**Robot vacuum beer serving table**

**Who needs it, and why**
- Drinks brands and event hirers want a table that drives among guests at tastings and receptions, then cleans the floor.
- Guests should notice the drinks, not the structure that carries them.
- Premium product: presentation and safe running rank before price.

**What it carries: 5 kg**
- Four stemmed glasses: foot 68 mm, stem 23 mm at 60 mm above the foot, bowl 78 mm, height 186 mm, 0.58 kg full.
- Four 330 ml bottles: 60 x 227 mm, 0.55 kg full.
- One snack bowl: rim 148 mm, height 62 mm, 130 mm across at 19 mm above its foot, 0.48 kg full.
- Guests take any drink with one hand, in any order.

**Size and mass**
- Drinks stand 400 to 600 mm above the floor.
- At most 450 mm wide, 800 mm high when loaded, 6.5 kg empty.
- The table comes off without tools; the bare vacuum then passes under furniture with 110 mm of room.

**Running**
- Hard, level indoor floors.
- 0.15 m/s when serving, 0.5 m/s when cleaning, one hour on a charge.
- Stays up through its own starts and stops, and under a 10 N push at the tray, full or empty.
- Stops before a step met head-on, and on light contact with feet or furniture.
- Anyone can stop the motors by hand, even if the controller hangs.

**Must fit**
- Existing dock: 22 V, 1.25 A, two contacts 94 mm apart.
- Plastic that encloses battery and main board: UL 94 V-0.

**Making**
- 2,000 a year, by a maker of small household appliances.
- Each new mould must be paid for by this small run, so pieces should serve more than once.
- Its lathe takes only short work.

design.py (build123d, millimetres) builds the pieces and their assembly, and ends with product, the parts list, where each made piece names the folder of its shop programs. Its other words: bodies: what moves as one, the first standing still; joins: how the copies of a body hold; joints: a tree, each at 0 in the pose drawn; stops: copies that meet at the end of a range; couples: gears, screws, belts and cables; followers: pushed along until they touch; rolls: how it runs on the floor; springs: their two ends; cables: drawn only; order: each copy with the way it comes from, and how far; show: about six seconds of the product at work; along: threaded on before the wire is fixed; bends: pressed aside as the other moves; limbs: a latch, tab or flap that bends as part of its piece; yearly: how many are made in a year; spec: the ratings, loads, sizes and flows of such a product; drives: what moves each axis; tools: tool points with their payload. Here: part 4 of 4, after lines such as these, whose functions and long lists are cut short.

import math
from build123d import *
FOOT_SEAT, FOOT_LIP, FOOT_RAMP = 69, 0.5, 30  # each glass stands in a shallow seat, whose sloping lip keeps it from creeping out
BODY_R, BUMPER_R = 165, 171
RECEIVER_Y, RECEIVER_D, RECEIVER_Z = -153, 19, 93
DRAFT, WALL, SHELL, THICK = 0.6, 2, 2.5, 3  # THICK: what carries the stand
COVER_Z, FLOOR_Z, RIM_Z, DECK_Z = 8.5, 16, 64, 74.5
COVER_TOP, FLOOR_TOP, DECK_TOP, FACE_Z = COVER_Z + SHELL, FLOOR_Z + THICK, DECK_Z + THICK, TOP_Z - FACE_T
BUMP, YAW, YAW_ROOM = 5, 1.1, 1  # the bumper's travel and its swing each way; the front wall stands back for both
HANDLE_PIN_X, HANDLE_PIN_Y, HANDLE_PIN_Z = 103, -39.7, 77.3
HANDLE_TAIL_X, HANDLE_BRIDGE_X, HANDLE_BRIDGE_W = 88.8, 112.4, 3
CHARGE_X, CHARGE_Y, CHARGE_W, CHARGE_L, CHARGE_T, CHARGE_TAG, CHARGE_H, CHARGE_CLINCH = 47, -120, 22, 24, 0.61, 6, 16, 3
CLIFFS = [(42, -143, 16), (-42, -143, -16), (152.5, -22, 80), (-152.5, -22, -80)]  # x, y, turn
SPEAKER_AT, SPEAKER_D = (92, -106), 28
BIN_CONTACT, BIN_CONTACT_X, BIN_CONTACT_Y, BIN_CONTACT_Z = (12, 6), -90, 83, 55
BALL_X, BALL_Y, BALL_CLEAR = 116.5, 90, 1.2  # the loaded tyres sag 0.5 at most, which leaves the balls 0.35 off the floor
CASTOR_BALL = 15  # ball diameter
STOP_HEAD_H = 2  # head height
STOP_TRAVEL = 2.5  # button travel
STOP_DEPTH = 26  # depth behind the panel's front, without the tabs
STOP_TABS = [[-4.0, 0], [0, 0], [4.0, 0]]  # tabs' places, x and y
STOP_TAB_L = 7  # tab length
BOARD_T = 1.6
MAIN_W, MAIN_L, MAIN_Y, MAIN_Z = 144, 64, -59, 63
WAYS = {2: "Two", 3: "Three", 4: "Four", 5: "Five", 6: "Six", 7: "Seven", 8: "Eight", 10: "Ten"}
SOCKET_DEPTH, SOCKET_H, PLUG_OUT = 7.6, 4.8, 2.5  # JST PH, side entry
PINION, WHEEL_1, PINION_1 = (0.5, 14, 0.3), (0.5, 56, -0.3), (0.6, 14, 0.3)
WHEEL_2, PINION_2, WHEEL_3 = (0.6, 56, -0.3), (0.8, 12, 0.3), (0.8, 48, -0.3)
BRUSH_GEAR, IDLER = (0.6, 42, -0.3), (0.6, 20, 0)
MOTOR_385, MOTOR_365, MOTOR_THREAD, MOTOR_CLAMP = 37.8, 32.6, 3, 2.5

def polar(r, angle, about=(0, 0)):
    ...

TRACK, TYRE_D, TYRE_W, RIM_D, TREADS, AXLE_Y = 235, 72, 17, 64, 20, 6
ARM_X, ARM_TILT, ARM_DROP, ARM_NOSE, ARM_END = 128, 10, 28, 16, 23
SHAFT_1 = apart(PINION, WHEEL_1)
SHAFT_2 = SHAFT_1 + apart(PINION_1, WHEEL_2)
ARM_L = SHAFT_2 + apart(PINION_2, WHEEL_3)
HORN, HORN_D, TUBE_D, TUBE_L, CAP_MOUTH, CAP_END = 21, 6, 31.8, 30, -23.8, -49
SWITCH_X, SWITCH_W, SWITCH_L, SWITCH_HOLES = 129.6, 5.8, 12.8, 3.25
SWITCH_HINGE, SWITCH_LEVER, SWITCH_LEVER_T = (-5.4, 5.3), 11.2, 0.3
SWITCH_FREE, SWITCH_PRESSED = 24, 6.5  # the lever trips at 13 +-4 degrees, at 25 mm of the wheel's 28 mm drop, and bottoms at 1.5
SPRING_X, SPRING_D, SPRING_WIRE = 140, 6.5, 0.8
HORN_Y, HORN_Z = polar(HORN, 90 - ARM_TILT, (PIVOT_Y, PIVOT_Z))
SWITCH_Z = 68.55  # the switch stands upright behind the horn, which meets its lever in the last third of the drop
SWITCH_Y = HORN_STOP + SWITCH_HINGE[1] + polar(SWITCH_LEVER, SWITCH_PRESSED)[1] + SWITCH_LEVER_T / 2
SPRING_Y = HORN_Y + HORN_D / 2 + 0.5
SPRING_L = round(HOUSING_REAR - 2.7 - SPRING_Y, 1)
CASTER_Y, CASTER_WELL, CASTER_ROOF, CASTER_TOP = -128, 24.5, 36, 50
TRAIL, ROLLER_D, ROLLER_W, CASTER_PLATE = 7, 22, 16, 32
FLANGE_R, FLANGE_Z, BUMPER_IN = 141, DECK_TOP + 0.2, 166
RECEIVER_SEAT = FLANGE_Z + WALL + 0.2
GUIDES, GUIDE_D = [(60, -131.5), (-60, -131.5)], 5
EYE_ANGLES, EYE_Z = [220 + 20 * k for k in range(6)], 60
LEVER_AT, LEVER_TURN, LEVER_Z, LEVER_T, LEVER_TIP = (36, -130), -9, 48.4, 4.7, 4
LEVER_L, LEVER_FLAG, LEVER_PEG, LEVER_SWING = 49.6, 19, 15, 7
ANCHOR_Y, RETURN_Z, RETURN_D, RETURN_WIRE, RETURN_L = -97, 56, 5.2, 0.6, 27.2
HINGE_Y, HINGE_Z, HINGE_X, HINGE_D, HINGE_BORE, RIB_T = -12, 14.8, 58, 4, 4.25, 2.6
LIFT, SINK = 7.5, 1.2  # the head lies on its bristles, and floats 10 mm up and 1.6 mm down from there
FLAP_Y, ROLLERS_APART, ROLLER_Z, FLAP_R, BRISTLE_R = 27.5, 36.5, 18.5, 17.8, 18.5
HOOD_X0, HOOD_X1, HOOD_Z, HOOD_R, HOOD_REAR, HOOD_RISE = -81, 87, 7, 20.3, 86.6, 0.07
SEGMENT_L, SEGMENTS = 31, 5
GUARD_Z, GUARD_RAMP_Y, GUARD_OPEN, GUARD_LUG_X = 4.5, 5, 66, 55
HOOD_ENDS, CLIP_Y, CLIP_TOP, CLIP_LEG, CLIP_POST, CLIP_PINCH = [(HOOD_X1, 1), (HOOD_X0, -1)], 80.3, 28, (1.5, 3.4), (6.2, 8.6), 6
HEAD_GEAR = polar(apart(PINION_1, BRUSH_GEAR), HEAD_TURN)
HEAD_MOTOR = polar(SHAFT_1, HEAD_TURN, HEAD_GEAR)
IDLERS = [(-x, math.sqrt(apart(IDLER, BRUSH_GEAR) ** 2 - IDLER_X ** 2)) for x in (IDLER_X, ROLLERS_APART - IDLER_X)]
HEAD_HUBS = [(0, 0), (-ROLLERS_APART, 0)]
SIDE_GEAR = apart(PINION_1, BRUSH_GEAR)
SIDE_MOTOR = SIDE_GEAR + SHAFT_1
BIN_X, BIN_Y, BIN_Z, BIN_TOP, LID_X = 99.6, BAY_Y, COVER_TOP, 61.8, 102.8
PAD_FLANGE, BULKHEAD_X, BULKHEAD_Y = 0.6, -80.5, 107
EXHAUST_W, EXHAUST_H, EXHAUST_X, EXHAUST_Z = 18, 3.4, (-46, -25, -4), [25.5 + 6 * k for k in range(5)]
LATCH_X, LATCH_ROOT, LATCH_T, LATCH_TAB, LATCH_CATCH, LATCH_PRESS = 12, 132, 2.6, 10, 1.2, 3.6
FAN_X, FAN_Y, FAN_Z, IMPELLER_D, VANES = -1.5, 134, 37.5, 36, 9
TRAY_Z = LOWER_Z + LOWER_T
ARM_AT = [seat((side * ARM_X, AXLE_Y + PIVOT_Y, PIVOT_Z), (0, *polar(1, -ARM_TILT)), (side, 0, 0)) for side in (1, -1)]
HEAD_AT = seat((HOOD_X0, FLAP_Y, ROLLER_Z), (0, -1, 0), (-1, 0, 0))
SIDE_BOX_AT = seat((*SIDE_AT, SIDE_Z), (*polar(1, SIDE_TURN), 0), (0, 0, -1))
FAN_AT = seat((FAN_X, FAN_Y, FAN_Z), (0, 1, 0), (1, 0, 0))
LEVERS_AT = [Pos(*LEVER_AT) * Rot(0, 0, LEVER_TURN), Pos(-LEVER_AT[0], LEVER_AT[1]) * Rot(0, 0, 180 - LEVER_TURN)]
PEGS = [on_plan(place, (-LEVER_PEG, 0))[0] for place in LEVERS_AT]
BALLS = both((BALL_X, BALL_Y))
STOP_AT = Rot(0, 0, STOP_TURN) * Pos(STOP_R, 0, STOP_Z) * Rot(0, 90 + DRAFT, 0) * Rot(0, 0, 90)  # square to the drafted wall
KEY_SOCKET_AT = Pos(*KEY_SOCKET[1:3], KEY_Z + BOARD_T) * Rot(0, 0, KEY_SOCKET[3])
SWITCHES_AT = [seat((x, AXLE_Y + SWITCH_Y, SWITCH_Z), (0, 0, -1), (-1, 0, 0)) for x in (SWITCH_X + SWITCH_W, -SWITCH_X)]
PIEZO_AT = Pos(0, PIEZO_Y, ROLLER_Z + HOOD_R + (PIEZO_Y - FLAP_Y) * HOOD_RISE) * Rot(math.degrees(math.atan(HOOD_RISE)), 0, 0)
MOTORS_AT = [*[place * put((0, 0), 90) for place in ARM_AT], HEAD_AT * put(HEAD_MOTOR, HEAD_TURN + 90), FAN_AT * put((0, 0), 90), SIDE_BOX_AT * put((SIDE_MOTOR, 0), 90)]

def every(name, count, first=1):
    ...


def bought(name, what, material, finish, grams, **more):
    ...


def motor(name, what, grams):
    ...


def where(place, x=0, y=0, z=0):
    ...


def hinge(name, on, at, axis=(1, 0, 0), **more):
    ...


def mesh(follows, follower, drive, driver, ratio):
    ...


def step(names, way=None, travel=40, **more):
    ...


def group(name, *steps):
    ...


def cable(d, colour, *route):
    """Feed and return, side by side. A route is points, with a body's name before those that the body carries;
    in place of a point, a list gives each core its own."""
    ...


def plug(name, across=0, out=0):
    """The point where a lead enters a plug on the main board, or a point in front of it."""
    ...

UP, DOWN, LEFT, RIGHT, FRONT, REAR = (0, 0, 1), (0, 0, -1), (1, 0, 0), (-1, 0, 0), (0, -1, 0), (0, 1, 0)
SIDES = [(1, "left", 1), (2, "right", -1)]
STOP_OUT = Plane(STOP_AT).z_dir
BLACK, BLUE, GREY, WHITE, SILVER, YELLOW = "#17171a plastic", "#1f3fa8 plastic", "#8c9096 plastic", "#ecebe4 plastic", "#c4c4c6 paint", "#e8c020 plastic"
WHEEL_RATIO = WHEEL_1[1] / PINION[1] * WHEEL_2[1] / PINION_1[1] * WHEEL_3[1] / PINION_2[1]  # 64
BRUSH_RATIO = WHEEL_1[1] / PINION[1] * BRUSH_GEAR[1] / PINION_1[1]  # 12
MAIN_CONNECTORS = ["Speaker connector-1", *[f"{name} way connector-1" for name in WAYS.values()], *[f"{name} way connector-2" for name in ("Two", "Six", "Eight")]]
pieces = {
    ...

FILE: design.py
    **bought("Outer bush", "sintered bronze bush 4 x 8 x 4", "sintered bronze SINT-A50, oil-soaked", "bronze", 1),
    **motor("Wheel motor", "brushed DC motor 385, 12 V, 9500 rpm, 10 W, knurled shaft, with Hall encoder of 8 counts", 80),
    **motor("Brush motor", "brushed DC motor 385, 12 V, 15000 rpm, 12 W, knurled shaft", 75),
    **motor("Side motor", "brushed DC motor 365, 12 V, 4200 rpm, 2 W, knurled shaft", 55),
    **bought("Drop switch", "hinge-lever limit switch 12.8 x 6.5 x 5.8, 3 A", "pbt", "black plastic", 0.5),
    **bought("Drop switch lever", "hinge-lever limit switch 12.8 x 6.5 x 5.8, 3 A", "stainless steel 301", "stainless steel", 0.1),
    **bought("Cliff sensor", "infrared cliff sensor module, 3.3 V", "PC", "#2a1a1a plastic", 4),
    **bought("Proximity sensor", "infrared reflective sensor module, 3.3 V", "PC", "black plastic", 1.5),
    **bought("Beacon receiver", "infrared receiver module, 38 kHz, 3.3 V", "PC", "black plastic", 1.2),
    **bought("Bump sensor", "slotted photo-interrupter, 3.2 mm gap, 3.3 V", "PC", "black plastic", 0.8),
    **bought("Dirt sensor", "piezo disc 15", "brass", "brass", 0.8),  # feels grit strike the hood, through its wall
    **bought("Loudspeaker", "flat film-cone speaker 28 x 5, 32 ohm, 0.5 W", "steel", "zinc steel", 5.5),
    **bought("Battery", "lithium-ion battery pack 14.4 V, 2500 mAh, with protection board and thermistor", "ABS case with four 18650 cells", "#5aa832 plastic", 280),
    **bought("Battery contacts", "spring battery connector, 4 blades, 6 A", "PBT with phosphor bronze", "black plastic", 2.5),
    **bought("Bin contact pins", "spring pin connector, 2 poles, 3 A", "PBT with brass", "black plastic", 2),
    **bought("Bin contact pads", "contact pad connector, 2 poles, 3 A", "PBT with brass", "black plastic", 0.8),
    **{k: v for ways, name in WAYS.items()
       for k, v in bought(f"{name} way connector", f"JST PH socket and keyed plug, {ways} ways, side entry, 2 A", "PA66", WHITE, 0.12 * ways).items()},
    **bought("Speaker connector", "Molex PicoBlade socket and keyed plug, 2 ways, side entry, 1 A", "PA66", WHITE, 0.1),
    **bought("Bristle sleeve", "tufted nylon roller brush 37 x 155, hexagon bore 6.35", "PA6", "#3a3a3e plastic", 26),
    **bought("Filter", "pleated air filter panel 43 x 36 x 10, with pull tab", "polyester felt with rubber frame", "white", 7),
    **bought("Pad", "hook-and-loop coin pair 50, self-adhesive on both backs", "nylon fabric", "white fabric", 2),
    **bought("Glass", "stemmed glass of lager, 330 ml", "glass", "clear", 260, prop=True),
    **bought("Beer", "stemmed glass of lager, 330 ml", "beer", "#f2a900 plastic", 310, prop=True),
    **bought("Beer head", "stemmed glass of lager, 330 ml", "beer foam", "#f8f2e6 plastic", 10, prop=True),
    **bought("Bottle", "long-neck beer bottle, 330 ml, full", "glass", "#174d10 plastic", 550, prop=True),
    **bought("Bowl", "glass bowl 148", "glass", "clear", 260, prop=True),
    **bought("Snack", "mixed nuts", "nuts", "#8a5226 plastic", 220, prop=True),
}

bodies = {
    "frame": [],
    "bumper": ["Bumper-1", "Bumper window-1", "Bumper strip-1", "Beacon receiver-1", "Receiver dome-1", *every("Strip screw", 10), *every("Proximity sensor", 6)],
    "caster": ["Caster fork-1", "Caster stem-1", "Caster clip-1", "Caster pin-1"],
    "caster roller": ["Caster roller-1"],
    "stop button": ["Stop button-1"],
    "head": ["Head frame-1", "Head gear case-1", "Head gear lid-1", "Brush motor-1", "Dirt sensor-1", "Head lid screw-1", *every("Head case screw", 3),
             *every("Motor screw", 2, 5), *every("Gear pin", 3, 5), *every("Roller bearing", 2)],
    "guard": ["Brush guard-1", *every("Bail", 4)],
    "head rotor": ["Brush motor shaft-1", "Pinion-3"], "head gear": ["First gear-3"], "front idler": ["Idler gear-1"], "rear idler": ["Idler gear-2"],
    "flap roller": ["Brush gear-1", "Roller shaft-1", *every("Flap segment", SEGMENTS)],
    "bristle roller": ["Brush gear-2", "Roller shaft-2", "Bristle sleeve-1"],
    "side rotor": ["Side motor shaft-1", "Pinion-4"], "side gear": ["First gear-4"], "side brush": ["Brush gear-3", "Side brush-1", "Side brush screw-1"],
    "bin": ["Bin-1", "Bin lid-1", "Filter door-1", "Bin seal-1", "Bin contact pads-1", "Fan scroll-1", "Fan inlet-1", "Filter-1", "Brush motor-2",
            *every("Bin screw", 4), *every("Fan screw", 3), *every("Motor screw", 2, 7)],
    "fan": ["Brush motor shaft-2", "Impeller-1"],
}
joints = [
    {"name": "bumper", "type": "turn-slide", "on": "frame", "moves": "bumper", "at": [0, GUIDES[0][1], FLANGE_Z + 1], "axis": list(REAR), "about": list(UP),
     "range": {"slide": [0, BUMP], "turn": [-YAW, YAW]}, "after": {"bumper.slide": BUMP / 2}},  # a hit on one side swings it, so that one lever trips first
    hinge("caster", "frame", (0, CASTER_Y, CASTER_ROOF + 7), UP),
    hinge("caster roller", "caster", (0, CASTER_Y + TRAIL, ROLLER_D / 2)),
    hinge("head", "frame", (0, HINGE_Y, HINGE_Z), range=[-SINK, LIFT], lifted=True, holds_by="load"),
    hinge("guard", "head", (0, HINGE_Y, HINGE_Z), RIGHT, range=[0, GUARD_OPEN], lifted=True, after={f"{side} clip": CLIP_PINCH for n, side, sign in SIDES},
          holds_by=["Brush guard-1", "Head frame-1"]),
    *[hinge(name, "head", where(HEAD_AT, *at, 7)) for name, at in (("head rotor", HEAD_MOTOR), ("head gear", HEAD_GEAR), ("front idler", IDLERS[0]),
                                                                   ("rear idler", IDLERS[1]), ("flap roller", HEAD_HUBS[0]), ("bristle roller", HEAD_HUBS[1]))],
    *[hinge(name, "frame", where(SIDE_BOX_AT, x, 0, 7), UP) for name, x in (("side brush", 0), ("side gear", SIDE_GEAR), ("side rotor", SIDE_MOTOR))],
    {"name": "bin", "type": "slide", "on": "frame", "moves": "bin", "at": [0, BULKHEAD_Y, FAN_Z], "axis": list(REAR), "range": [0, 85], "comes_out": True,
     "after": {"bin latch": LATCH_PRESS}, "holds_by": ["Bin lid-1", "Top cover-1"]},
    hinge("fan", "bin", where(FAN_AT)),
    {"name": "stop button", "type": "slide", "on": "frame", "moves": "stop button", "at": list(where(STOP_AT, z=STOP_HEAD_H)), "axis": list(-STOP_OUT), "range": [0, STOP_TRAVEL]},
]
stops = [
    {"joint": "bumper.slide", "at": 0, "between": ["Bumper-1", "Top cover-1"]}, {"joint": "bumper.slide", "at": BUMP, "between": ["Bumper-1", "Top cover-1"]},
    *[{"joint": "bumper.turn", "at": at, "between": ["Bumper strip-1", "Chassis-1"]} for at in (-YAW, YAW)],
    {"joint": "bin", "at": 0, "between": ["Bin lid-1", "Chassis-1"]},
    {"joint": "head", "at": -SINK, "between": ["Head frame-1", "Chassis-1"]}, {"joint": "head", "at": LIFT, "between": ["Head frame-1", "Top cover-1"]},
    *[{"joint": "guard", "at": at, "between": ["Brush guard-1", "Head frame-1"]} for at in (0, GUARD_OPEN)],
]
limbs = [{"name": "bin latch", "of": "Bin lid-1", "box": [[-LATCH_X - 0.5, LATCH_ROOT, BIN_TOP - 1], [LATCH_X + 0.5, BODY_R + LATCH_TAB, RIM_Z + 4]],
          "at": [0, LATCH_ROOT, BIN_TOP + WALL - LATCH_T / 2], "axis": list(RIGHT), "range": [0, LATCH_PRESS]}]
for (n, side, sign), (x, way) in zip(SIDES, HOOD_ENDS):
    x0, x1 = sorted((x, x + way * (CLIP_LEG[1] + 1)))
    limbs.append({"name": f"{side} clip", "of": "Brush guard-1", "box": [[x0, CLIP_Y - 0.2, GUARD_Z - 1], [x1, HOOD_REAR, CLIP_TOP - WALL]],
                  "at": [x + way * sum(CLIP_LEG) / 2, (CLIP_Y + HOOD_REAR) / 2, CLIP_TOP - WALL], "axis": [0, -way, 0], "range": [0, CLIP_PINCH]})
couples = [
    mesh("head gear", "First gear-3", "flap roller", "Brush gear-1", -BRUSH_GEAR[1] / PINION_1[1]),
    mesh("head rotor", "Pinion-3", "head gear", "First gear-3", -WHEEL_1[1] / PINION[1]),
    mesh("front idler", "Idler gear-1", "flap roller", "Brush gear-1", -BRUSH_GEAR[1] / IDLER[1]),
    mesh("rear idler", "Idler gear-2", "front idler", "Idler gear-1", -1),
    mesh("bristle roller", "Brush gear-2", "rear idler", "Idler gear-2", -IDLER[1] / BRUSH_GEAR[1]),
    mesh("side gear", "First gear-4", "side brush", "Brush gear-3", -BRUSH_GEAR[1] / PINION_1[1]),
    mesh("side rotor", "Pinion-4", "side gear", "First gear-4", -WHEEL_1[1] / PINION[1]),
]
# Ratings: the motor's torque at best efficiency and at 2 A (the side motor's at 0.5 A), times the ratio, times 0.9 a stage.
drives = [
    {"joint": "flap roller", "by": ["Brush motor-1", "Brush motor shaft-1"], "rated": 0.06, "peak": 0.13, "speed": 15000 * 6 / BRUSH_RATIO},
    {"joint": "side brush", "by": ["Side motor-1", "Side motor shaft-1"], "rated": 0.035, "peak": 0.12, "speed": 4200 * 6 / BRUSH_RATIO},
    {"joint": "fan", "by": ["Brush motor-2", "Brush motor shaft-2"], "rated": 0.006, "peak": 0.014, "speed": 15000 * 6},
]
joins = [
    ["Caster clip-1", "Caster stem-1", "snap"], *[[name, "Handle-1", "press"] for name in every("Handle pin", 2)],
    *[[name, "Chassis-1", "stake"] for name in every("Charging plate", 2)],
    *[[name, "Head gear case-1", "press"] for name in every("Gear pin", 3, 5)], ["Gear pin-8", "Side gear case-1", "press"],
    *[[name, "Chassis-1", "snap"] for name in (*every("Cliff sensor", 4), "Bin contact pins-1")],
    *[[name, "Chassis-1", "glue"] for name in ("Loudspeaker-1", *every("Bump sensor", 2))],
    *[[name, "Main board-1", "solder"] for name in (*MAIN_CONNECTORS, "Battery contacts-1")],
    ["Seven way connector-2", "Button board-1", "solder"],
    *[[name, "Bumper-1", "glue"] for name in ("Bumper window-1", "Receiver dome-1", "Beacon receiver-1", *every("Proximity sensor", 6))],
    ["Caster stem-1", "Caster fork-1", "press"], ["Caster pin-1", "Caster fork-1", "press"],
    ["Pinion-3", "Brush motor shaft-1", "press"], ["Pinion-4", "Side motor shaft-1", "press"], ["Impeller-1", "Brush motor shaft-2", "press"],
    *[[name, "Roller shaft-1", "press"] for name in every("Flap segment", SEGMENTS)], ["Bristle sleeve-1", "Roller shaft-2", "press"],
    *[[name, "Brush guard-1", "stake"] for name in every("Bail", 4)], ["Dirt sensor-1", "Head frame-1", "glue"],
    ["Filter door-1", "Bin lid-1", "snap"], ["Bin seal-1", "Bin-1", "snap"], ["Bin contact pads-1", "Bin-1", "glue"],
    *[[name, other, "glue"] for name in every("Pad", 4) for other in ("Faceplate-1", "Base plate-1")],
    ["Pad-3", "Handle-1", "glue"], ["Pad-4", "Handle-1", "glue"],
    ["Socket-1", "Base plate-1", "glue"], ["Socket-2", "Lower tier-1", "glue"],  # solvent cement, after the cut pieces are annealed at 80 C
    ["Column-1", "Base plate-1", "glue"], ["Lower tier-1", "Column-1", "glue"],  # the cement fills the sockets' play too, so that the tray can't be pulled off
    *[[name, other, "glue"] for name in every("Post", 4) for other in ("Lower tier-1", "Upper tier-1")],
    *[[name, "Lower tier-1", "rests"] for name in (*every("Glass", 4), *every("Bottle", 4))],
    *[[f"Beer-{n}", f"Glass-{n}", "rests"] for n in (1, 2, 3, 4)], *[[f"Beer head-{n}", f"Beer-{n}", "rests"] for n in (1, 2, 3, 4)],
    ["Bowl-1", "Upper tier-1", "rests"], ["Snack-1", "Bowl-1", "rests"],
]
followers, springs, modules = [], [], []

for n, side, sign in SIDES:
    place, housing, out, inward = ARM_AT[n - 1], f"{side.capitalize()} wheel housing-1", (sign, 0, 0), (-sign, 0, 0)
    one = lambda *names: [f"{name}-{n}" for name in names]
    pins, motor_screws, lid_screws = every("Gear pin", 2, 2 * n - 1), every("Motor screw", 2, 2 * n - 1), every("Arm screw", 3, 3 * n - 2)
    bodies |= {
        f"{side} arm": one("Wheel arm", "Arm lid", "Encoder cap", "Wheel motor", "Inner bush", "Outer bush") + pins + motor_screws + lid_screws,
        f"{side} rotor": one("Wheel motor shaft", "Pinion"), f"{side} first gear": one("First gear"), f"{side} second gear": one("Second gear"),
        f"{side} wheel": one("Axle", "Axle gear", "Wheel", "Tyre"), f"{side} drop switch": one("Drop switch lever"), f"{side} lever": one("Bumper lever"),
        f"{side} ball": one("Castor ball"),
    }
    joints += [
        hinge(f"{side} arm", "frame", where(place, z=-12), RIGHT, range=[0, ARM_DROP], lifted=True, holds_by="load"),
        *[hinge(f"{side} {name}", f"{side} arm", where(place, x, 0, 7)) for name, x in (("wheel", ARM_L), ("second gear", SHAFT_2), ("first gear", SHAFT_1), ("rotor", 0))],
        hinge(f"{side} drop switch", "frame", where(SWITCHES_AT[n - 1], *SWITCH_HINGE, SWITCH_W / 2), range=[0, SWITCH_FREE - SWITCH_PRESSED]),
        hinge(f"{side} lever", "frame", where(LEVERS_AT[n - 1], z=LEVER_Z + 2), (0, 0, sign), range=[0, LEVER_SWING]),
        hinge(f"{side} ball", "frame", (*BALLS[n - 1], BALL_CLEAR + CASTOR_BALL / 2)),
    ]
    stops += [{"joint": f"{side} arm", "at": at, "between": [f"Wheel arm-{n}", housing]} for at in (0, ARM_DROP)]
    couples += [
        mesh(f"{side} second gear", f"Second gear-{n}", f"{side} wheel", f"Axle gear-{n}", -WHEEL_3[1] / PINION_2[1]),
        mesh(f"{side} first gear", f"First gear-{n}", f"{side} second gear", f"Second gear-{n}", -WHEEL_2[1] / PINION_1[1]),
        mesh(f"{side} rotor", f"Pinion-{n}", f"{side} first gear", f"First gear-{n}", -WHEEL_1[1] / PINION[1]),
    ]
    drives.append({"joint": f"{side} wheel", "by": one("Wheel motor", "Wheel motor shaft"), "rated": 0.37, "peak": 1.0, "speed": 8500 * 6 / WHEEL_RATIO})
    followers += [{"joint": f"{side} lever", "between": [f"Bumper lever-{n}", "Bumper-1"], "toward": -1},
                  {"joint": f"{side} drop switch", "between": one("Drop switch lever", "Wheel arm"), "toward": -1}]
    hooked = AXLE_Y + SPRING_Y
    springs += [{"copy": f"Wheel spring-{n}", "from": [f"{side} arm", [sign * SPRING_X, hooked, HORN_Z]], "to": ["frame", [sign * SPRING_X, hooked + SPRING_L, HORN_Z]]},
                {"copy": f"Return spring-{n}", "from": [f"{side} lever", [PEGS[n - 1][0], PEGS[n - 1][1] + 1.6, RETURN_Z]], "to": ["frame", [PEGS[n - 1][0], PEGS[n - 1][1] + 1.6 + RETURN_L, RETURN_Z]]}]
    joins += [[f"{a}-{n}", f"{b}-{n}", "press"] for a, b in (("Pinion", "Wheel motor shaft"), ("Inner bush", "Wheel arm"), ("Outer bush", "Arm lid"), ("Encoder cap", "Wheel arm"),
                                                             ("Axle gear", "Axle"), ("Wheel", "Axle"), ("Tyre", "Wheel"))]
    joins += [[housing, f"Drop switch-{n}", "stake"], *[[name, f"Wheel arm-{n}", "press"] for name in pins]]
    modules += [
        group(f"{side} axle", step(one("Axle")), step(one("Axle gear"), out, 20)),
        group(f"{side} lid", step(one("Arm lid")), step(one("Outer bush"), inward, 10)),
        group(f"{side} tyred wheel", step(one("Wheel")), step(one("Tyre"), out, 20)),
        group(f"{side} gearbox", step(one("Wheel arm")), step(one("Inner bush"), inward, 10), step(one("Wheel motor", "Wheel motor shaft"), inward, 50), step(motor_screws, out, 20),
              step(one("Pinion") + pins, out, 20), step(f"@{side} axle", out, 35), step(one("First gear"), out, 20), step(one("Second gear"), out, 20),
              step(f"@{side} lid", out, 10), step(lid_screws, out, 12), step(f"@{side} tyred wheel", inward, 25)),
        group(f"{side} module", step(housing), step(one("Drop switch", "Drop switch lever"), out, 20),
              step(f"@{side} gearbox", out, 70, turn={"at": where(place), "axis": list(RIGHT), "angle": ARM_DROP / 2 + 1}),
              step(one("Encoder cap"), inward, 30), step(one("Wheel spring"), out, 15)),
    ]

order = [
    *modules,
    group("flap roller", step("Roller shaft-1"), *[step(name, LEFT, 180) for name in every("Flap segment", SEGMENTS)], step("Roller bearing-1", LEFT, 10)),
    group("bristle roller", step("Roller shaft-2"), step("Bristle sleeve-1", LEFT, 180), step("Roller bearing-2", LEFT, 10)),
    group("head gearbox", step("Head gear case-1"), step(["Brush motor-1", "Brush motor shaft-1"], LEFT, 20), step(every("Motor screw", 2, 5), RIGHT, 20),
          step(["Pinion-3", *every("Gear pin", 3, 5)], RIGHT, 20), step(every("Brush gear", 2), RIGHT, 20), step("Idler gear-1", RIGHT, 20), step("Idler gear-2", RIGHT, 20),
          step("First gear-3", RIGHT, 20), step("Head gear lid-1", RIGHT, 10), step("Head lid screw-1", RIGHT, 12)),
    group("guard", step("Brush guard-1"), step(every("Bail", 4), DOWN, 10)),
    group("head", step("Head frame-1"), step("Dirt sensor-1", UP, 20), step("@head gearbox", RIGHT, 60), step(every("Head case screw", 3), RIGHT, 25),
          *[step(name, path=[[7, 0, 0], [0, 0, -50]]) for name in ("@flap roller", "@bristle roller")], step("@guard", DOWN, 25),
          step("Head hanger-1", LEFT, 50), step("Head hanger-2", path=[[-6.6, 0, 0], [0, -30, 0]])),
    group("side module", step("Side gear case-1"), step(["Side motor-1", "Side motor shaft-1"], UP, 20), step(every("Motor screw", 2, 9), DOWN, 20),
          step(["Pinion-4", "Gear pin-8"], DOWN, 20), step("First gear-4", DOWN, 20), step("Brush gear-3", DOWN, 20), step("Side gear lid-1", DOWN, 10), step(every("Side lid screw", 2), DOWN, 12)),
    group("caster", step("Caster fork-1"), step("Caster stem-1", UP, 15), step("Caster roller-1", DOWN, 25), step("Caster pin-1", LEFT, 40)),
    group("fan", step("Fan scroll-1"), step(["Brush motor-2", "Brush motor shaft-2"], RIGHT, 20), step(every("Motor screw", 2, 7), LEFT, 20), step("Impeller-1", LEFT, 15),
          step("Fan inlet-1", LEFT, 10), step(every("Fan screw", 3), LEFT, 12)),
    group("bin", step("Bin-1"), step("Bin contact pads-1", FRONT, 10), step("Bin seal-1", FRONT, 12), step("@fan", UP, 55), step("Bin lid-1", UP, 10),
          step(every("Bin screw", 4), UP, 12), step("Filter-1", UP, 55), step("Filter door-1", UP, 20)),
    group("bumper", step("Bumper-1"), step("Bumper window-1", UP, 45), step("Beacon receiver-1", UP, 10), step("Receiver dome-1", UP, 10), step(every("Proximity sensor", 6), REAR, 30),
          step("Bumper strip-1", DOWN, 10), step(every("Strip screw", 10), DOWN, 15)),
    group("main board", step("Main board-1"), step("Battery contacts-1", DOWN, 10), step(MAIN_CONNECTORS, UP, 10)),
    group("button board", step("Button board-1"), step("Seven way connector-2", UP, 10)),
    group("tray", step("Lower tier-1"), step("Socket-2", DOWN, 10), step(every("Post", 4), UP, 10), step("Upper tier-1", UP, 10)),
    group("stand", step("Base plate-1"), step("Socket-1", UP, 10), step("Column-1", UP, 55), step("@tray", UP, 55), step(every("Pad", 4), DOWN, 10)),
    step("Chassis-1"),
    step([*every("Cliff sensor", 4), "Loudspeaker-1", *every("Bump sensor", 2)], UP, 70), step("Bin contact pins-1", DOWN, 60),
    step("@side module", DOWN, 70), step(every("Side module screw", 2), DOWN, 25),
    step(every("Charging plate", 2), DOWN, 25),
    step([*every("Ball castor", 2), *every("Castor ball", 2)], DOWN, 30), step(every("Castor washer", 2), UP, 45), step(every("Castor nut", 2), UP, 45),
    step("Stop switch nut-1", path=[list(STOP_OUT * -1), [0, 0, 40]]), step(["Stop switch-1", "Stop button-1"], STOP_OUT, 40),  # the nut is held behind the wall, and run up the barrel
    step("@caster", DOWN, 45), step("Caster clip-1", FRONT, 40),
    step(every("Bumper lever", 2), UP, 30), step(every("Lever washer", 2), UP, 25), step(every("Lever screw", 2), UP, 35), step(every("Return spring", 2), UP, 25),
    step("@left module", DOWN, 70), step("@right module", DOWN, 70), step(every("Module screw", 6), DOWN, 25),
    step("@head", DOWN, 60), step(every("Hanger screw", 4), DOWN, 25),
    step("@main board", UP, 20), step(every("Main board screw", 4), UP, 20), step("@button board", UP, 15), step(every("Button board screw", 4), UP, 15),
    step("Top cover-1", UP, 20), step(every("Top screw", 8), UP, 15),
    step("@bumper", path=[[0, 0, 4], [0, -170, 0]]),
    step("Keypad-1", UP, 15), step("Centre disc-1", UP, 20), step("Handle-1", UP, 20),
    *[step(f"Handle pin-{n}", path=[[sign * (HANDLE_BRIDGE_X + HANDLE_BRIDGE_W + 0.5 - HANDLE_PIN_X), 0, 0], [0, 0, 15]]) for n, side, sign in SIDES],
    step("Faceplate-1", UP, 25), step(every("Faceplate screw", 4), DOWN, 70),
    step("Battery-1", DOWN, 60), step("Bottom cover-1", DOWN, 25), step(every("Bottom screw", 4), DOWN, 25),
    step("Side brush-1", DOWN, 20), step("Side brush screw-1", DOWN, 25), step("@bin", REAR, 85),
    step("@stand", UP, 15),
    *[step([f"{name}-{k + 1}" for name in ("Glass", "Beer", "Beer head")], path=[[0, 0, 2 * FOOT_LIP], [*polar(85, 90 * k), 0]]) for k in range(4)],
    step(every("Bottle", 4), UP, 70), step("Bowl-1", UP, 25), step("Snack-1", UP, 70),
]

# Supply rails
#   VBAT  14.4 V from the battery through its spring contacts and a 5 A fuse; 1.7 A while serving and cleaning
#   DRIVE VBAT through a P-channel MOSFET that conducts only while the stop switch is latched in; it feeds all five motors, 1.6 A in use
#   +3V3  from a step-down converter on VBAT, 0.4 A: controller, radio, encoders, sensors, buttons. It is on whenever DRIVE stands over 12 V, so the radio
#         listens while the table waits. The dock and the clean button switch it on too; with the stop switch out, or run flat, the robot draws under 0.1 mA
#   DOCK  22 V, 1.25 A from the charging plates to a charger that needs no controller: 1 A, then 16.7 V, with timer, the pack's thermistor and precharge of a flat pack
# Loads and inputs
#   wheel motors: a DRV8871 bridge each, limited to 2 A, pulsed to 12 V; with encoder and drop switch on the wheel's six-way plug
#   head motor: a DRV8870 bridge, limited to 2 A by its shunt, which also shows a stall; with the dirt sensor on the four-way plug
#   side motor and fan (two-way plugs): a MOSFET, a flyback diode and a shunt that shows a stall each; the fan has a resettable fuse too
#   stop switch: a three-way plug that carries the MOSFET's gate current; a push, a pulled plug or a broken wire cuts DRIVE without the controller
#   cliff and bump sensors: the side looms' eight-way plugs; proximity sensors and beacon receiver: the bumper's ten-way plug
#   buttons: seven-way lead from the button board; loudspeaker: a fine two-way plug; charging plates: the five-way plug
# The stand covers the buttons, so a run that is started by radio is a serving run, held to these limits; the bare vacuum cleans at the drives' full 0.5 m/s.
SERVE_SPEED = 150  # mm/s; it starts and slows at 0.3 m/s2, and creeps at 50 mm/s once a proximity sensor sees something
# No sensor looks behind, so the robot turns on the spot, and backs only at the creep: off the dock, or a few centimetres over floor it has just crossed.
# It then creeps forward for 100 mm, until the caster has swung round.
# After a stop the controller waits for a new start. On a cliff, a bump, a dropped wheel or a stall the bridges reverse the wheel motors until the encoders stand, and then short them:
# with 10 ms of delay and 1.5 m/s2 the loaded table stops in 9 mm, and the front cliff sensors look 22 mm ahead of the caster.
LEAD, POWER = 0.9, 1.3  # thickness of flat signal leads, and diameter of 24 AWG wire
LOOM_Z = MAIN_Z + BOARD_T + SOCKET_H / 2
TAG_AT = (CHARGE_X, CHARGE_Y + (CHARGE_L - CHARGE_T) / 2)


def into(name, across=0):
    """The last, straight stretch of a lead to a plug on the main board."""
    return plug(name, across, 4), plug(name, across)


def terminals(motor, length, out=0, aside=0):
    """A motor's two terminals, or points behind or beside them."""
    return [where(MOTORS_AT[motor], x, aside, -length - 5 - out) for x in (9, -9)]


def on_rim(angle, r):
    return (*polar(r, angle), EYE_Z)


leads = [
    # buttons: loose cores in a loop round the board's end, pin 1 to pin 1
    cable(LEAD, "grey", *[where(KEY_SOCKET_AT, 0, PLUG_OUT + out, SOCKET_H / 2) for out in (0, 4)], (22, 27, 70), (40, 25, 69), (49, 12, 68), (49, -8, 68), (42, -17.5, 67), (22, -17.5, 67), *into("keys")),
    cable(LEAD, "yellow", (*SPEAKER_AT, FLOOR_TOP + 5), (92, -105, 36), (92, -92, 60), (90, -74, 69), (87, -61, 68), *into("speaker")),
    # head: motor and dirt sensor, with slack for the lift
    cable(POWER, "red", "head", terminals(2, MOTOR_385), terminals(2, MOTOR_385, 6), (-21, 15, 46.5), "frame", (-21, 26, 54), (-20, 27, 63), (-25, 25, 70), (-40, 21, 70), (-48, 8, 68), *into("head", -2)),
    cable(LEAD, "white", "head", where(PIEZO_AT, 0, -3, 0.9), (-2, 48, 43), (-10, 39, 46), "frame", (-15, 32, 55), (-15, 30, 63), (-20, 29, 71.5), (-38, 24, 72), (-46, 10, 70), *into("head", 2)),
    cable(POWER, "red", terminals(4, MOTOR_365, -0.5), terminals(4, MOTOR_365, -0.5, 4), (-95, -100, 66), (-97, -86, 68), (-92, -68, 70), (-86, -58, 68), *into("side brush")),
    # fan: to the spring pins, and from the pads through the bin's clean side
    cable(POWER, "red", (BIN_CONTACT_X, BIN_CONTACT_Y - 3, LOOM_Z), (-89.3, 76, LOOM_Z), (-87.8, 69, LOOM_Z), (-89, 56, LOOM_Z), (-95, 30, 68), (-96, -14, 71), (-93, -34, 71), (-85, -42, 68), *into("fan")),
    cable(POWER, "red", "bin", (BIN_CONTACT_X, BIN_Y + 5, BIN_CONTACT_Z), (BIN_CONTACT_X, 97, BIN_CONTACT_Z), (-81, 107, 54), (-70, 119, 51), (-58, 129, 46), (-52, 133, 41), terminals(3, MOTOR_385, 3), terminals(3, MOTOR_385)),
    # stop switch: up over the tunnel's roof
    cable(LEAD, "orange", *[[where(STOP_AT, *tab, -STOP_DEPTH - STOP_TAB_L - out) for tab in STOP_TABS[:2]] for out in (0, 1.5)], (108, 68.5, 57), (107, 67, 64), (104, 61, 68.5), (99, 48, 68.5), (95, 30, 68),
          (96, -14, 71.5), (93, -34, 71.5), (85, -42, 68), *into("stop")),
    # charging plates
    cable(POWER, "red", [(*TAG_AT, COVER_TOP + CHARGE_H), (-TAG_AT[0], TAG_AT[1], COVER_TOP + CHARGE_H)], [(*TAG_AT, 32), (-TAG_AT[0], TAG_AT[1], 32)],
          [(45, -109, 40), (-36, -105, 43)], [(43, -109, 48), (20, -104, 46)], [(42, -108, 56), (35, -107, 53)], (40, -105, 64), *into("charge")),
    # bumper: each lead has a loop of slack
    cable(LEAD, "grey", "bumper", *[(0, RECEIVER_Y, RECEIVER_SEAT - z) for z in (5, 7)], (0, -151, 65), (0, -140, 60), "frame", (0, -120, 58), (0, -108, 64), *into("bumper")),
]
for n, side, sign in SIDES:
    at = lambda x, y, z: (sign * x, y, z)
    arm_at, loom = ARM_AT[n - 1], f"{side} loom"
    along_rim = [at(70, -97, 64), at(82, -87, 68), at(84, -77, 67.5)]
    angles = EYE_ANGLES[3:] if sign > 0 else EYE_ANGLES[2::-1]
    leads += [
        # motor and encoder: out through the cap, near the arm's pivot, and in a slack bow to the board
        cable(LEAD, "red", f"{side} arm", where(arm_at, 0, 9 * sign, -MOTOR_385 - 5), where(arm_at, 0, 9 * sign, CAP_END + 0.2), "frame", at(75.7, -50, 56), at(76.5, -38, 60),
              at(78, -28, 67), at(73, -14, 69), at(63, -13, 68), *into(f"{side} wheel", -2 * sign)),
        cable(LEAD, "white", at(SWITCH_X + SWITCH_W / 2, AXLE_Y + SWITCH_Y + 5, SWITCH_Z), at(132, -25, 68.5), at(126, -22.5, 68), at(110, -24, 68), at(100, -24, 68), at(80, -16, 66), at(69, -15, 66), *into(f"{side} wheel", 3 * sign)),
        cable(LEAD, "blue", at(*CLIFFS[0][:2], FLOOR_TOP + 13), at(*CLIFFS[0][:2], 35), at(48, -136, 42), at(57, -120, 44), at(61, -106, 54), *along_rim, *into(loom, 3 * sign)),
        cable(LEAD, "blue", at(*CLIFFS[2][:2], FLOOR_TOP + 13), at(*CLIFFS[2][:2], 37), at(152, -36, 50), at(148.5, -58, 56), at(143, -73, 60), at(131, -83, 63), at(112, -84, 66),
              at(92, -73, 67), *into(loom, -3 * sign)),
        cable(LEAD, "green", where(LEVERS_AT[n - 1], -LEVER_FLAG, 3 * sign, 40.8), at(18, -117, 41.2), at(29, -109, 42), at(50, -109, 49), at(60, -104, 57), *along_rim, *into(loom)),
        cable(LEAD, "grey", "bumper", on_rim(angles[0], BUMPER_IN - 7), on_rim(angles[0], 152), at(17, -136, 66), "frame", at(10, -120, 71), at(7, -108, 69), *into("bumper", -5 * sign)),
        *[cable(LEAD, "grey", "bumper", on_rim(a + 2.8 * sign, 162), on_rim((a + b) / 2, 163), on_rim(b - 2.8 * sign, 162)) for a, b in zip(angles, angles[1:])],
    ]
cables = [core for lead in leads for core in lead]

product = {
    "name": "Robot vacuum beer serving table",
    "yearly": 2000,
    "pieces": pieces, "bodies": bodies, "joins": joins, "joints": joints, "stops": stops, "couples": couples, "followers": followers,
    "bends": [["Bin seal-1", "Head frame-1"], ["Bin seal-1", "Brush guard-1"]],
    "limbs": limbs, "springs": springs, "drives": drives, "cables": cables, "order": order,
    "rolls": {"along": list(FRONT), "wheels": [["left wheel", "Tyre-1"], ["right wheel", "Tyre-2"], ["caster roller", "Caster roller-1"]]},
    "tools": [{"on": "Lower tier-1", "at": [0, 0, TRAY_Z], "payload_kg": 5}],
    "show": [{"move": {"roll": 2.5 * SERVE_SPEED, "flap roller": 1800, "side brush": 1080, "fan": 3600}, "seconds": 2.5, "steady": True},
             {"move": {"bumper.slide": BUMP / 2, "bumper.turn": YAW}, "seconds": 0.3},
             {"move": {"bumper.slide": BUMP, "bumper.turn": 0}, "seconds": 0.3},
             {"move": {"bumper.slide": 0, "caster": 180, "head": LIFT}, "seconds": 0.8},
             {"move": {"roll": 0, "head": 0, "flap roller": 3600, "side brush": 2160, "fan": 7200}, "seconds": 2.5, "steady": True}],
    "spec": {"grams": 5500,  # 3.5 kg of vacuum and 2.0 kg of stand, an estimate; drinks are extra
             "volts": 14.4, "watts": 24, "run_hours": 1,
             "flows": [{"of": "air", "in": [0, FLAP_Y + ROLLERS_APART / 2, HOOD_Z], "out": [EXHAUST_X[1], 162, FAN_Z]}]},
}
